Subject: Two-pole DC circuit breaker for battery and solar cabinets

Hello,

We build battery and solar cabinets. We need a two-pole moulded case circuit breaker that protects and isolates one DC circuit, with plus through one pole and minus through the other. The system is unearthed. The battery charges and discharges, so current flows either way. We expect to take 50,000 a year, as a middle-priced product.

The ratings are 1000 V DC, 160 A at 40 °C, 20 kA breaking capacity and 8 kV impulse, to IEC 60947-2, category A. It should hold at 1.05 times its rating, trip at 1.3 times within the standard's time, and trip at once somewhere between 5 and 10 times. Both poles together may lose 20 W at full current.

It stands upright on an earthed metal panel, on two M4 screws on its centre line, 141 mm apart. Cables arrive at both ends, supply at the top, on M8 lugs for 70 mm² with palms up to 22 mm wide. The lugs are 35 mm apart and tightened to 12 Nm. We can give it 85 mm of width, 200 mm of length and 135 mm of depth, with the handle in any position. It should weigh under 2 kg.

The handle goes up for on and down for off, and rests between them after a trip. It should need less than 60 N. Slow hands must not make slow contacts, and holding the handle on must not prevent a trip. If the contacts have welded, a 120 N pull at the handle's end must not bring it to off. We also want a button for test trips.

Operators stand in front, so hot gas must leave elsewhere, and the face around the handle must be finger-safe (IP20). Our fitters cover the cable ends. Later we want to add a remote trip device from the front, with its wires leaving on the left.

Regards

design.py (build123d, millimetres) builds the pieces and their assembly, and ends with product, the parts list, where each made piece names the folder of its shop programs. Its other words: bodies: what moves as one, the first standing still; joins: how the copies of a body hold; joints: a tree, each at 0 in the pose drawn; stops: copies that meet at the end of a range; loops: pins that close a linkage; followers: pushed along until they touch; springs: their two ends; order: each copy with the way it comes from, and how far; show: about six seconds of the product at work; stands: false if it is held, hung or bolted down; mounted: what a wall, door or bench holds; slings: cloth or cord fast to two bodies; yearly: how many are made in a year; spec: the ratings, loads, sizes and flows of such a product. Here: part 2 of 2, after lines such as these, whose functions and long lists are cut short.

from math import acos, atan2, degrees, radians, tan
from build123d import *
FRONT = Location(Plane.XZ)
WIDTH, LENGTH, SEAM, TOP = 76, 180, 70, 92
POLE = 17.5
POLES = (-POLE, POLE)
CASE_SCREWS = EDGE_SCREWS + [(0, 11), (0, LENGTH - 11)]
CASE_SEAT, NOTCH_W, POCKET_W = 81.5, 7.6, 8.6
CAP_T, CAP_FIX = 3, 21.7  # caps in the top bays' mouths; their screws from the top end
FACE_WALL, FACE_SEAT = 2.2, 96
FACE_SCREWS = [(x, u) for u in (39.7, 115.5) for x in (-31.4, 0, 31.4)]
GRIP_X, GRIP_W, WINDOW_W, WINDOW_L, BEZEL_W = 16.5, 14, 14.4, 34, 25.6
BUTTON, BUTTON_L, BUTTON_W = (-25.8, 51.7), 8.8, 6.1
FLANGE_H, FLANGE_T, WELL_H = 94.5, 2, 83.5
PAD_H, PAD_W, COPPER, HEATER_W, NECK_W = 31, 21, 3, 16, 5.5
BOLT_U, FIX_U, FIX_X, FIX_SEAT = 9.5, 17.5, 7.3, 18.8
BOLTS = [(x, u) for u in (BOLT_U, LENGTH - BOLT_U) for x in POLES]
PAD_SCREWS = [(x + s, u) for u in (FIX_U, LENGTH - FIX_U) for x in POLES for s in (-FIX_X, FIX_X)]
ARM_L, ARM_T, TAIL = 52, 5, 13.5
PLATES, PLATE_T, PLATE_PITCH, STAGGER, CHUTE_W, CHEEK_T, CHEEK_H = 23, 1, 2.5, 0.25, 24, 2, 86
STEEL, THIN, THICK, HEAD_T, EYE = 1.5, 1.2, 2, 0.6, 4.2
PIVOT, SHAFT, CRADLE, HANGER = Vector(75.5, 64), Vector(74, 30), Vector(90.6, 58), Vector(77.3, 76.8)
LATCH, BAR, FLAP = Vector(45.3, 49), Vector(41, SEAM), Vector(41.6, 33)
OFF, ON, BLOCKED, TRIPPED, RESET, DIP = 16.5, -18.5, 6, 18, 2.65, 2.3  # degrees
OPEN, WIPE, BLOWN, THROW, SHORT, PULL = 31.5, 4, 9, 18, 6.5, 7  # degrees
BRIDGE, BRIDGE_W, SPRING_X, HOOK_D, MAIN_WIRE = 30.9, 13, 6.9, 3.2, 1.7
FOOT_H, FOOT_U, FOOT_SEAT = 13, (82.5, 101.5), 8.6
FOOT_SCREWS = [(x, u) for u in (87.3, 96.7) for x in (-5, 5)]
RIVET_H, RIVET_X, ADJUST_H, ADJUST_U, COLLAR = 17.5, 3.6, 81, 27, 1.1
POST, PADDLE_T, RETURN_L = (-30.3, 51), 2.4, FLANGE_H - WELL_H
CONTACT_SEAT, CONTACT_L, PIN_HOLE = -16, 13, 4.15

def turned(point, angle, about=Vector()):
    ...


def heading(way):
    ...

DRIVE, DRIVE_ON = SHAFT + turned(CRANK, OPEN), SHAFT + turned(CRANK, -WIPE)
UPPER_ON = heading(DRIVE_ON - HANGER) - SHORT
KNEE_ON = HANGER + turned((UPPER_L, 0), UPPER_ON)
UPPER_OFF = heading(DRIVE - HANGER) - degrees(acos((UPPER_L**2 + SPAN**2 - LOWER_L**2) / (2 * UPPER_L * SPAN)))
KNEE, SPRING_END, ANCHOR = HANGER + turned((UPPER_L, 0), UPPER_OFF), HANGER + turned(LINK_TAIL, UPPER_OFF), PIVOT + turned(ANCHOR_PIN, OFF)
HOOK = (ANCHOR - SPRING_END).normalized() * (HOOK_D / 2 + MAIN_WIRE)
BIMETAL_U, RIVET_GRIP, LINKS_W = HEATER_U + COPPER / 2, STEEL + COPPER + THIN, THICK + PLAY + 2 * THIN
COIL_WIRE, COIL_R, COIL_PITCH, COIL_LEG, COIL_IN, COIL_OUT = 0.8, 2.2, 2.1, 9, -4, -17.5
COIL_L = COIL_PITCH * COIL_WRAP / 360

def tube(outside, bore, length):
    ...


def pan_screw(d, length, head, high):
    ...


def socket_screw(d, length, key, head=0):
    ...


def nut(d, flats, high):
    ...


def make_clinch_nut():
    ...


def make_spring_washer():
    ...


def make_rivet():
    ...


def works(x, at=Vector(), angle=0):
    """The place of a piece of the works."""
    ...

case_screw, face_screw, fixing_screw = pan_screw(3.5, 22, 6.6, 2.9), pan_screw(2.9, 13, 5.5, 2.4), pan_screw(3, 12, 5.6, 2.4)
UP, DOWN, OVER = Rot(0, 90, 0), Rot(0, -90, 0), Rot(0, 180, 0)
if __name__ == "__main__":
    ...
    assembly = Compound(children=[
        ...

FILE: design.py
        *[works(x + s) * Pos(BIMETAL_U + THIN, RIVET_H) * UP * make_rivet() for x in POLES for s in (-RIVET_X, RIVET_X)],  # Rivet
        *[works(x) * Pos(ADJUST_U, ADJUST_H) * DOWN * socket_screw(3, 10, 1.5) for x in POLES],  # Calibration screw
        *[works(x) * Pos(BIMETAL_U, ADJUST_H) * DOWN * nut(3, 5.5, 1.5) for x in POLES],  # Lock nut
        works(GRIP_X, PIVOT, OFF) * Pos(0, BRIDGE - STEEL) * Rot(90, 0, 0) * pan_screw(2.9, 9.5, 5.5, 2.4),  # Toggle screw-1
        *[FRONT * Pos(*at, CASE_SEAT) * case_screw for at in CASE_SCREWS],  # Case screw
        *[FRONT * Pos(*at, FACE_SEAT) * face_screw for at in FACE_SCREWS],  # Face screw
        FRONT * Pos(-POLE, LENGTH - CAP_FIX, TOP + CAP_T) * face_screw,  # Face screw-7
        FRONT * Pos(POLE, LENGTH - CAP_FIX, TOP + CAP_T) * face_screw,  # Face screw-8
        *[FRONT * Pos(*at, FIX_SEAT) * OVER * fixing_screw for at in PAD_SCREWS],  # Fixing screw
        *[FRONT * Pos(POLE + x, u, FOOT_SEAT) * OVER * pan_screw(3, 8, 5.6, 2.4) for x, u in FOOT_SCREWS],  # Frame screw
        *[FRONT * Pos(POLE + x, u, FOOT_H + STEEL) * make_clinch_nut() for x, u in FOOT_SCREWS],  # Clinch nut
        *[FRONT * Pos(*at, PAD_H - COPPER - 6.8) * nut(8, 13, 6.8) for at in BOLTS],  # Terminal nut
        *[FRONT * Pos(*at, PAD_H) * tube(16, 8.4, 1.6) for at in BOLTS],  # Washer
        *[FRONT * Pos(*at, PAD_H + 1.6) * make_spring_washer() for at in BOLTS],  # Spring washer
        *[FRONT * Pos(*at, PAD_H + 3.6) * socket_screw(8, 20, 6, 13) for at in BOLTS],  # Terminal bolt
    ])


def spot(at, x=POLE):
    return [x, -at.Y, at.X]


def copies(name, first, last):
    return [f"{name}-{n}" for n in range(first, last + 1)]


def put(names, way=None, travel=100):
    return {"put": [names] if isinstance(names, str) else names, **({"from": way, "travel": travel} if way else {})}


def hinge(name, on, at, axis, span, x=POLE, **more):
    return {"name": name, "type": "hinge", "on": on, "moves": name, "at": spot(at, x), "axis": axis, "range": span, **more}


RIGHT, LEFT, OUT, BACK, ABOVE, BELOW = [1, 0, 0], [-1, 0, 0], [0, -1, 0], [0, 1, 0], [0, 0, 1], [0, 0, -1]
ALONG_ARM, OVER_ARM, ALONG_GRIP = (spot(turned((1, 0), a), 0) for a in (OPEN + 5, OPEN + 90, OFF + 90))
LATCHED = {"toggle": OFF - ON, "cradle": 0}
UPPER_LINKS = ["Upper link-1", "Left upper link-1"]
BOTH = list(zip((1, 2), POLES))
LEG_IN, LEG_OUT = turned((COIL_R, -COIL_LEG), COIL_IN), turned((COIL_R, COIL_LEG), COIL_OUT)
MADE = [
    ("BMC", "#3f4340 plastic", ["Base", "Middle cover"]),
    ("BMC", "#333a38 plastic", ["Toggle"]),
    ("vulcanised fibre", "#b5483c plastic", ["Chute cheek", "Loop shield"]),
    ("bakelite", "black plastic", ["Crossbar"]),
    ("PC V0", "#414646 plastic", ["Face cover", "Side blank", "Bay cap"]),
    ("PC V0", "#d8342c plastic", ["Trip button"]),
    ("PBT-GF30 V0", "black plastic", ["Trip bar", "Port plug"]),
    ("vulcanised fibre", "#2e302f plastic", ["End plate", "Vent plate"]),
    ("aramid paper", "#d9cfb4 plastic", ["Rear plate"]),
    ("copper ETP", "silver", ["Line conductor", "Moving arm"]),
    ("brass C260", "silver", ["Load conductor"]),
    ("silver contact AgSnO2", "silver", ["Fixed tip", "Moving tip"]),
    ("steel DC01", "nickel", ["Arc runner", "Upper runner", "Arc plate"]),
    ("structural steel S355", "zinc steel", ["Frame", "Lever", "Upper link", "Left upper link"]),
    ("steel DC01", "zinc steel", ["Latch", "Lower link", "Yoke", "Armature"]),
    ("case-hardening steel 16MnCr5", "zinc steel", ["Cradle", "Frame pin", "Lever pin", "Anchor pin", "Spring pin", "Drive pin"]),
    ("cold-heading steel C10C", "zinc steel", ["Latch pin", "Link pin", "Yoke pin", "Lever stud"]),
    ("brass C260", "brass", ["Spacer"]),
    ("bimetal strip steel", "steel", ["Bimetal"]),
    ("spring steel", "steel", ["Main spring", "Contact spring", "Return spring", "Torsion spring"]),
]
BOUGHT = {"Arm pin": "ISO2338 4x22", "Rivet": f"RIVET 2.5x{RIVET_GRIP:g}", "Calibration screw": "ISO4026 M3x10",
          "Lock nut": "ISO4035 M3", "Toggle screw": "TAPPING 2.9x9.5", "Case screw": "TAPPING 3.5x22", "Face screw": "TAPPING 2.9x13",
          "Fixing screw": "ISO7045 M3x12", "Frame screw": "ISO7045 M3x8", "Clinch nut": "CLINCH M3",
          "Terminal nut": "ISO4032 M8", "Washer": "ISO7089 M8", "Terminal bolt": "ISO4762 M8x20"}
PIECES = {name: {"folder": name.lower().replace(" ", "_"), "material": material, "finish": finish} for material, finish, names in MADE for name in names}
PIECES |= {name: {"bought": size} for name, size in BOUGHT.items()}
PIECES["Spring washer"] = {"bought": "spring lock washer DIN 127 B8", "material": "spring steel", "finish": "zinc steel", "grams": 1.6}
PIECES["Braid"] = {"bought": "flexible copper braid 25 mm2, compacted ends", "material": "copper", "finish": "copper", "grams": 10}
for name in ("Arc plate", "Upper runner", "Frame pin", "Latch pin", "Lever pin", "Anchor pin", "Link pin", "Yoke pin", "Lever stud"):
    PIECES[name]["set"] = True
PIECES["Torsion spring"]["flexible"] = True
PIECES["Terminal bolt"]["finish"] = "zinc steel"
PIECES["Bimetal"]["threads"] = [{"male": False, "d": 3, "pitch": 0.5, "from": [BIMETAL_U, ADJUST_H, 0], "to": [BIMETAL_U + THIN + COLLAR, ADJUST_H, 0]}]


def stack(n):
    return [*copies("Arc plate", PLATES * (n - 1) + 1, PLATES * n), f"Upper runner-{n}"]


def pole_groups(n):
    return [
        {"group": f"line {n}", "steps": [put(f"Line conductor-{n}"), put([f"Fixed tip-{n}", f"Arc runner-{n}"], OUT)]},
        {"group": f"contact arm {n}", "steps": [put(f"Moving tip-{n}"), put(f"Moving arm-{n}", OVER_ARM)]},
        {"group": f"pole {n}", "steps": [
            put(f"Load conductor-{n}"), put(f"Yoke-{n}", BACK), put(f"Bimetal-{n}", OUT), put(copies("Rivet", 2 * n - 1, 2 * n), BELOW),
            {"put": [f"Armature-{n}"], "path": [[0, 0, 11], [0, -90, 0]]},
            put(f"Torsion spring-{n}", OUT), put(copies("Yoke pin", 2 * n - 1, 2 * n), LEFT),
            put(copies("Braid", 2 * n - 1, 2 * n), ABOVE), put(f"@contact arm {n}", ABOVE)]},
        {"group": f"chute {n}", "steps": [put(f"Chute cheek-{2 * n - 1}"), put([*stack(n), f"Loop shield-{n}"], RIGHT), put(f"Chute cheek-{2 * n}", RIGHT)]},
    ]


product = {
    "name": "Two-pole DC moulded case circuit breaker, 160 A, 1000 V",
    "yearly": 50000,
    "pieces": PIECES,
    "bodies": {
        "case": ["Base-1"],
        "toggle": ["Toggle-1", "Lever-1", "Lever pin-1", "Anchor pin-1", "Toggle screw-1"],
        "cradle": ["Cradle-1"],
        "upper link": [*UPPER_LINKS, "Link pin-1", "Link pin-2", "Spring pin-1"],
        "lower link": ["Lower link-1", "Drive pin-1"],
        "crossbar": ["Crossbar-1", "Arm pin-1", "Arm pin-2"],
        "latch": ["Latch-1"], "trip bar": ["Trip bar-1"], "button": ["Trip button-1"],
        **{f"arm {n}": [f"Moving arm-{n}", f"Moving tip-{n}"] for n, _ in BOTH},
        **{f"armature {n}": [f"Armature-{n}"] for n, _ in BOTH},
    },
    "joins": [
        ["Rear plate-1", "Base-1", "glue"],
        *[[f"Port plug-{n}", "Middle cover-1", "glue"] for n, _ in BOTH],
        ["Drive pin-1", "Lower link-1", "press"], *[["Spring pin-1", link, "press"] for link in UPPER_LINKS],  # knurled
        *[[name, "Frame-1", "press"] for name in copies("Clinch nut", 1, 4)],
        *[[f"{pin}-{n}", "Frame-1", "stake"] for pin in ("Frame pin", "Latch pin", "Lever stud") for n in (1, 2)],
        *[[pin, "Lever-1", "stake"] for pin in ("Lever pin-1", "Anchor pin-1")],
        *[[f"Link pin-{n}", link, "stake"] for n in (1, 2) for link in UPPER_LINKS],
        *[[f"Yoke pin-{2 * n - k}", f"Yoke-{n}", "stake"] for n, _ in BOTH for k in (0, 1)],
        *[[plate, f"Chute cheek-{2 * n - k}", "stake"] for n, _ in BOTH for k in (0, 1) for plate in stack(n)],
        *[[f"Frame screw-{n}", f"Clinch nut-{n}", "glue"] for n in range(1, 5)],
        *[[f"Fixing screw-{first + 2 * n - k}", f"{end} conductor-{n}", "glue"] for first, end in ((0, "Load"), (4, "Line")) for n, _ in BOTH for k in (0, 1)],
        # tips and runners are silver brazed by resistance heating
        *[[f"{a}-{n}", f"{b}-{n}", "solder"] for n, _ in BOTH for a, b in (("Fixed tip", "Line conductor"), ("Arc runner", "Line conductor"), ("Moving tip", "Moving arm"))],
        *[[f"Braid-{2 * n - k}", f"{end}-{n}", "weld"] for n, _ in BOTH for k in (0, 1) for end in ("Load conductor", "Moving arm")],
    ],
    "joints": [  # pivots and latch faces are greased; the links go below 0 only with the cradle, in the reset
        hinge("toggle", "case", PIVOT, LEFT, [-RESET, OFF - ON]),  # past OFF it presses the cradle down under the latch
        hinge("cradle", "case", CRADLE, LEFT, [-DIP, THROW], after={"toggle": TRIPPED, "button": FLANGE_H - TOP, "latch": 10, "crossbar": 0}),
        hinge("upper link", "cradle", HANGER, RIGHT, [-DIP, UPPER_ON - UPPER_OFF], after=LATCHED),
        hinge("lower link", "upper link", KNEE, LEFT, [-1.2 * DIP, UPPER_ON - UPPER_OFF + heading(KNEE - DRIVE) - heading(KNEE_ON - DRIVE_ON)], after=LATCHED),
        hinge("crossbar", "case", SHAFT, LEFT, [0, OPEN + WIPE], 0, after=LATCHED),
        *[hinge(f"arm {n}", "crossbar", SHAFT, RIGHT, [0, BLOWN], x) for n, x in BOTH],  # the wipe, and further when a fault blows the contacts apart
        hinge("latch", "case", LATCH, RIGHT, [0, 10], after={"button": FLANGE_H - TOP}),
        hinge("trip bar", "case", BAR, LEFT, [0, 20], 0),
        *[hinge(f"armature {n}", "case", FLAP, LEFT, [0, PULL], x) for n, x in BOTH],
        {"name": "button", "type": "slide", "on": "case", "moves": "button", "at": [BUTTON[0], -FLANGE_H, BUTTON[1]], "axis": BACK, "range": [0, FLANGE_H - TOP]},
    ],
    "loops": [{"between": ["lower link", "crossbar"], "at": spot(DRIVE), "axis": RIGHT}],
    "stops": [
        {"joint": "toggle", "at": OFF - ON, "between": ["Lever pin-1", "Frame-1"]},
        {"joint": "toggle", "at": -RESET, "between": ["Toggle-1", "Face cover-1"]},
        {"joint": "cradle", "at": THROW, "between": ["Cradle-1", "Frame pin-2"]},
        {"joint": "upper link", "at": UPPER_ON - UPPER_OFF, "between": ["Lower link-1", "Cradle-1"]},
        {"joint": "crossbar", "at": 0, "between": ["Drive pin-1", "Frame-1"]},
        *[{"joint": f"arm {n}", "at": BLOWN, "between": [f"Moving arm-{n}", "Crossbar-1"]} for n, _ in BOTH],
        {"joint": "trip bar", "at": 0, "between": ["Trip bar-1", "Middle cover-1"]},
        {"joint": "button", "at": 0, "between": ["Trip button-1", "Face cover-1"]},
        {"joint": "button", "at": FLANGE_H - TOP, "between": ["Trip button-1", "Middle cover-1"]},
        *[{"joint": f"armature {n}", "at": at, "between": [f"Armature-{n}", stop]} for n, _ in BOTH for at, stop in ((0, f"Yoke pin-{2 * n}"), (PULL, f"Yoke-{n}"))],
    ],
    "followers": [
        *[{"joint": f"arm {n}", "between": [f"Moving tip-{n}", f"Fixed tip-{n}"], "toward": -1} for n, _ in BOTH],
        {"joint": "trip bar", "between": ["Trip bar-1", "Trip button-1", "Armature-1", "Armature-2", "Latch-1"], "toward": -1},
    ],
    "slings": [[f"Braid-{2 * n - k}", "case", f"arm {n}"] for n, _ in BOTH for k in (0, 1)],
    "springs": [
        *[{"copy": f"Main spring-{n}", "from": ["upper link", spot(SPRING_END - HOOK, x)], "to": ["toggle", spot(ANCHOR + HOOK, x)]}
          for n, x in ((1, POLE - SPRING_X), (2, POLE + SPRING_X))],
        *[{"copy": f"Contact spring-{n}", "from": ["crossbar", spot(SHAFT + turned((-TAIL, CONTACT_SEAT), OPEN), x)],
           "to": [f"arm {n}", spot(SHAFT + turned((-TAIL, CONTACT_SEAT + CONTACT_L), OPEN), x)]} for n, x in BOTH],
        *[{"copy": f"Torsion spring-{n}", "from": ["case", spot(FLAP + Vector(-LEG_IN.X, LEG_IN.Y), x + COIL_L / 2)],
           "to": [f"armature {n}", spot(FLAP + Vector(-LEG_OUT.X, LEG_OUT.Y), x - COIL_L / 2)]} for n, x in BOTH],
        {"copy": "Torsion spring-3", "from": ["case", spot(LATCH + LEG_IN, POLE - COIL_L / 2)], "to": ["latch", spot(LATCH + LEG_OUT, POLE + COIL_L / 2)]},
        {"copy": "Return spring-1", "from": ["case", [POST[0], RETURN_L + PADDLE_T / 2 - SEAM, POST[1]]], "to": ["trip bar", [POST[0], PADDLE_T / 2 - SEAM, POST[1]]]},
        {"copy": "Return spring-2", "from": ["case", [BUTTON[0], -WELL_H, BUTTON[1]]], "to": ["button", [BUTTON[0], -FLANGE_H, BUTTON[1]]]},
    ],
    "order": [
        *pole_groups(1), *pole_groups(2),
        {"group": "handle", "steps": [put("Lever-1"), put("Toggle-1", ALONG_GRIP), put("Toggle screw-1", [-v for v in ALONG_GRIP])]},
        {"group": "linkage", "steps": [  # the springs are hooked on the bench, while they are slack
            put("Left upper link-1"), put(["Link pin-1", "Link pin-2"], RIGHT), put(["Cradle-1", "Lower link-1"], RIGHT), put("Upper link-1", RIGHT),
            put("Spring pin-1", RIGHT), *[{"put": [f"Main spring-{n}"], "path": [spot(HOOK / -8, 0), [way, 0, 0]]} for n, way in ((1, -20), (2, 20))],
            put("@handle", ALONG_GRIP), put(["Anchor pin-1", "Lever pin-1"], LEFT)]},
        {"group": "mechanism", "steps": [  # the studs are riveted on an anvil that fills the empty frame
            put("Frame-1"), put(copies("Clinch nut", 1, 4), OUT, 5), put("Lever stud-1", LEFT), put("Lever stud-2", RIGHT),
            # the forks are set on the studs, and a fixture draws the cradle down to its pin
            {"put": ["@linkage"], "path": [spot(turned(move, OFF), 0) for move in ((0, 8.5), (-15, 0), (0, 60))]},
            put(["Spacer-1", "Spacer-2"], ABOVE), put(["Frame pin-1", "Frame pin-2"], LEFT),
            put("Latch-1", BELOW), put("Torsion spring-3", BELOW), put(["Latch pin-1", "Latch pin-2"], LEFT)]},
        {"group": "works", "steps": [
            put("Crossbar-1"), put(["Contact spring-1", "Contact spring-2"], OVER_ARM), put("@pole 1", OVER_ARM), put("@pole 2", OVER_ARM),
            put("Arm pin-1", LEFT), put("Arm pin-2", RIGHT), put("@mechanism", ALONG_ARM, 130), put("Drive pin-1", RIGHT), put("Trip bar-1", LEFT)]},
        put("Base-1"), put(copies("Terminal nut", 1, 4), OUT), put("@line 1", OUT), put("@line 2", OUT), put("@chute 1", OUT), put("@chute 2", OUT),
        put("Return spring-1", OUT), put("@works", OUT),  # a jig carries the works and lowers the trip bar straight on to its spring
        put(copies("Fixing screw", 1, 8) + copies("Frame screw", 1, 4), BACK), put("Rear plate-1", BACK),
        put(["End plate-1", "End plate-2", "Vent plate-1", "Vent plate-2"], OUT), put("Middle cover-1", OUT), put(copies("Case screw", 1, 6), OUT),
        # the closed breaker is calibrated through its ports
        *[put(copies(name, 1, 2), BELOW) for name in ("Calibration screw", "Lock nut", "Port plug")],
        put(["Side blank-1", "Return spring-2"], OUT), put("Trip button-1", OUT),
        {"put": ["Face cover-1"], "path": [[0, -5, 0], [40 * v for v in ALONG_GRIP]]}, put(copies("Face screw", 1, 6), OUT),
        *[put(copies(name, 1, 4), OUT) for name in ("Washer", "Spring washer", "Terminal bolt")],
        put(copies("Bay cap", 1, 2), ABOVE), put(copies("Face screw", 7, 8), OUT),  # by the fitters, once the lugs are tight
    ],
    "show": [
        {"move": LATCHED, "seconds": 1.2}, {"move": {"upper link": UPPER_ON - UPPER_OFF, "cradle": 0}, "seconds": 0.5},  # on
        {"move": {"button": FLANGE_H - TOP}, "seconds": 1}, {"move": {"latch": 10}, "seconds": 0.2},  # push to trip
        {"move": {"cradle": 6, "upper link": 24}, "seconds": 0.2}, {"move": {"cradle": THROW, "crossbar": 0}, "seconds": 0.2},
        {"move": {"toggle": TRIPPED}, "seconds": 0.3}, {"move": {"button": 0}, "seconds": 0.8},
        {"move": {"toggle": 9, "cradle": 8.4, "crossbar": 0}, "seconds": 0.6}, {"move": {"toggle": -RESET, "cradle": -DIP, "crossbar": 0}, "seconds": 0.6},  # reset
        {"move": {"latch": 0}, "seconds": 0.2}, {"move": {"toggle": 0, "cradle": 0, "crossbar": 0}, "seconds": 0.3},
    ],
    "stands": False, "mounted": ["Base-1"],
    # IP20 is the front's: the terminal bays are open until the installer covers them
    "spec": {"size": [WIDTH, 120, LENGTH], "grams": 1770, "volts": 1000, "amps": 160, "hz": 0, "ka": 20, "bil_kv": 8, "watts_lost": 16, "ip": "IP20",
             "mates": [["Base-1", "holes 141"], *[[f"Terminal bolt-{n}", "stud M8"] for n in range(1, 5)]]},
}
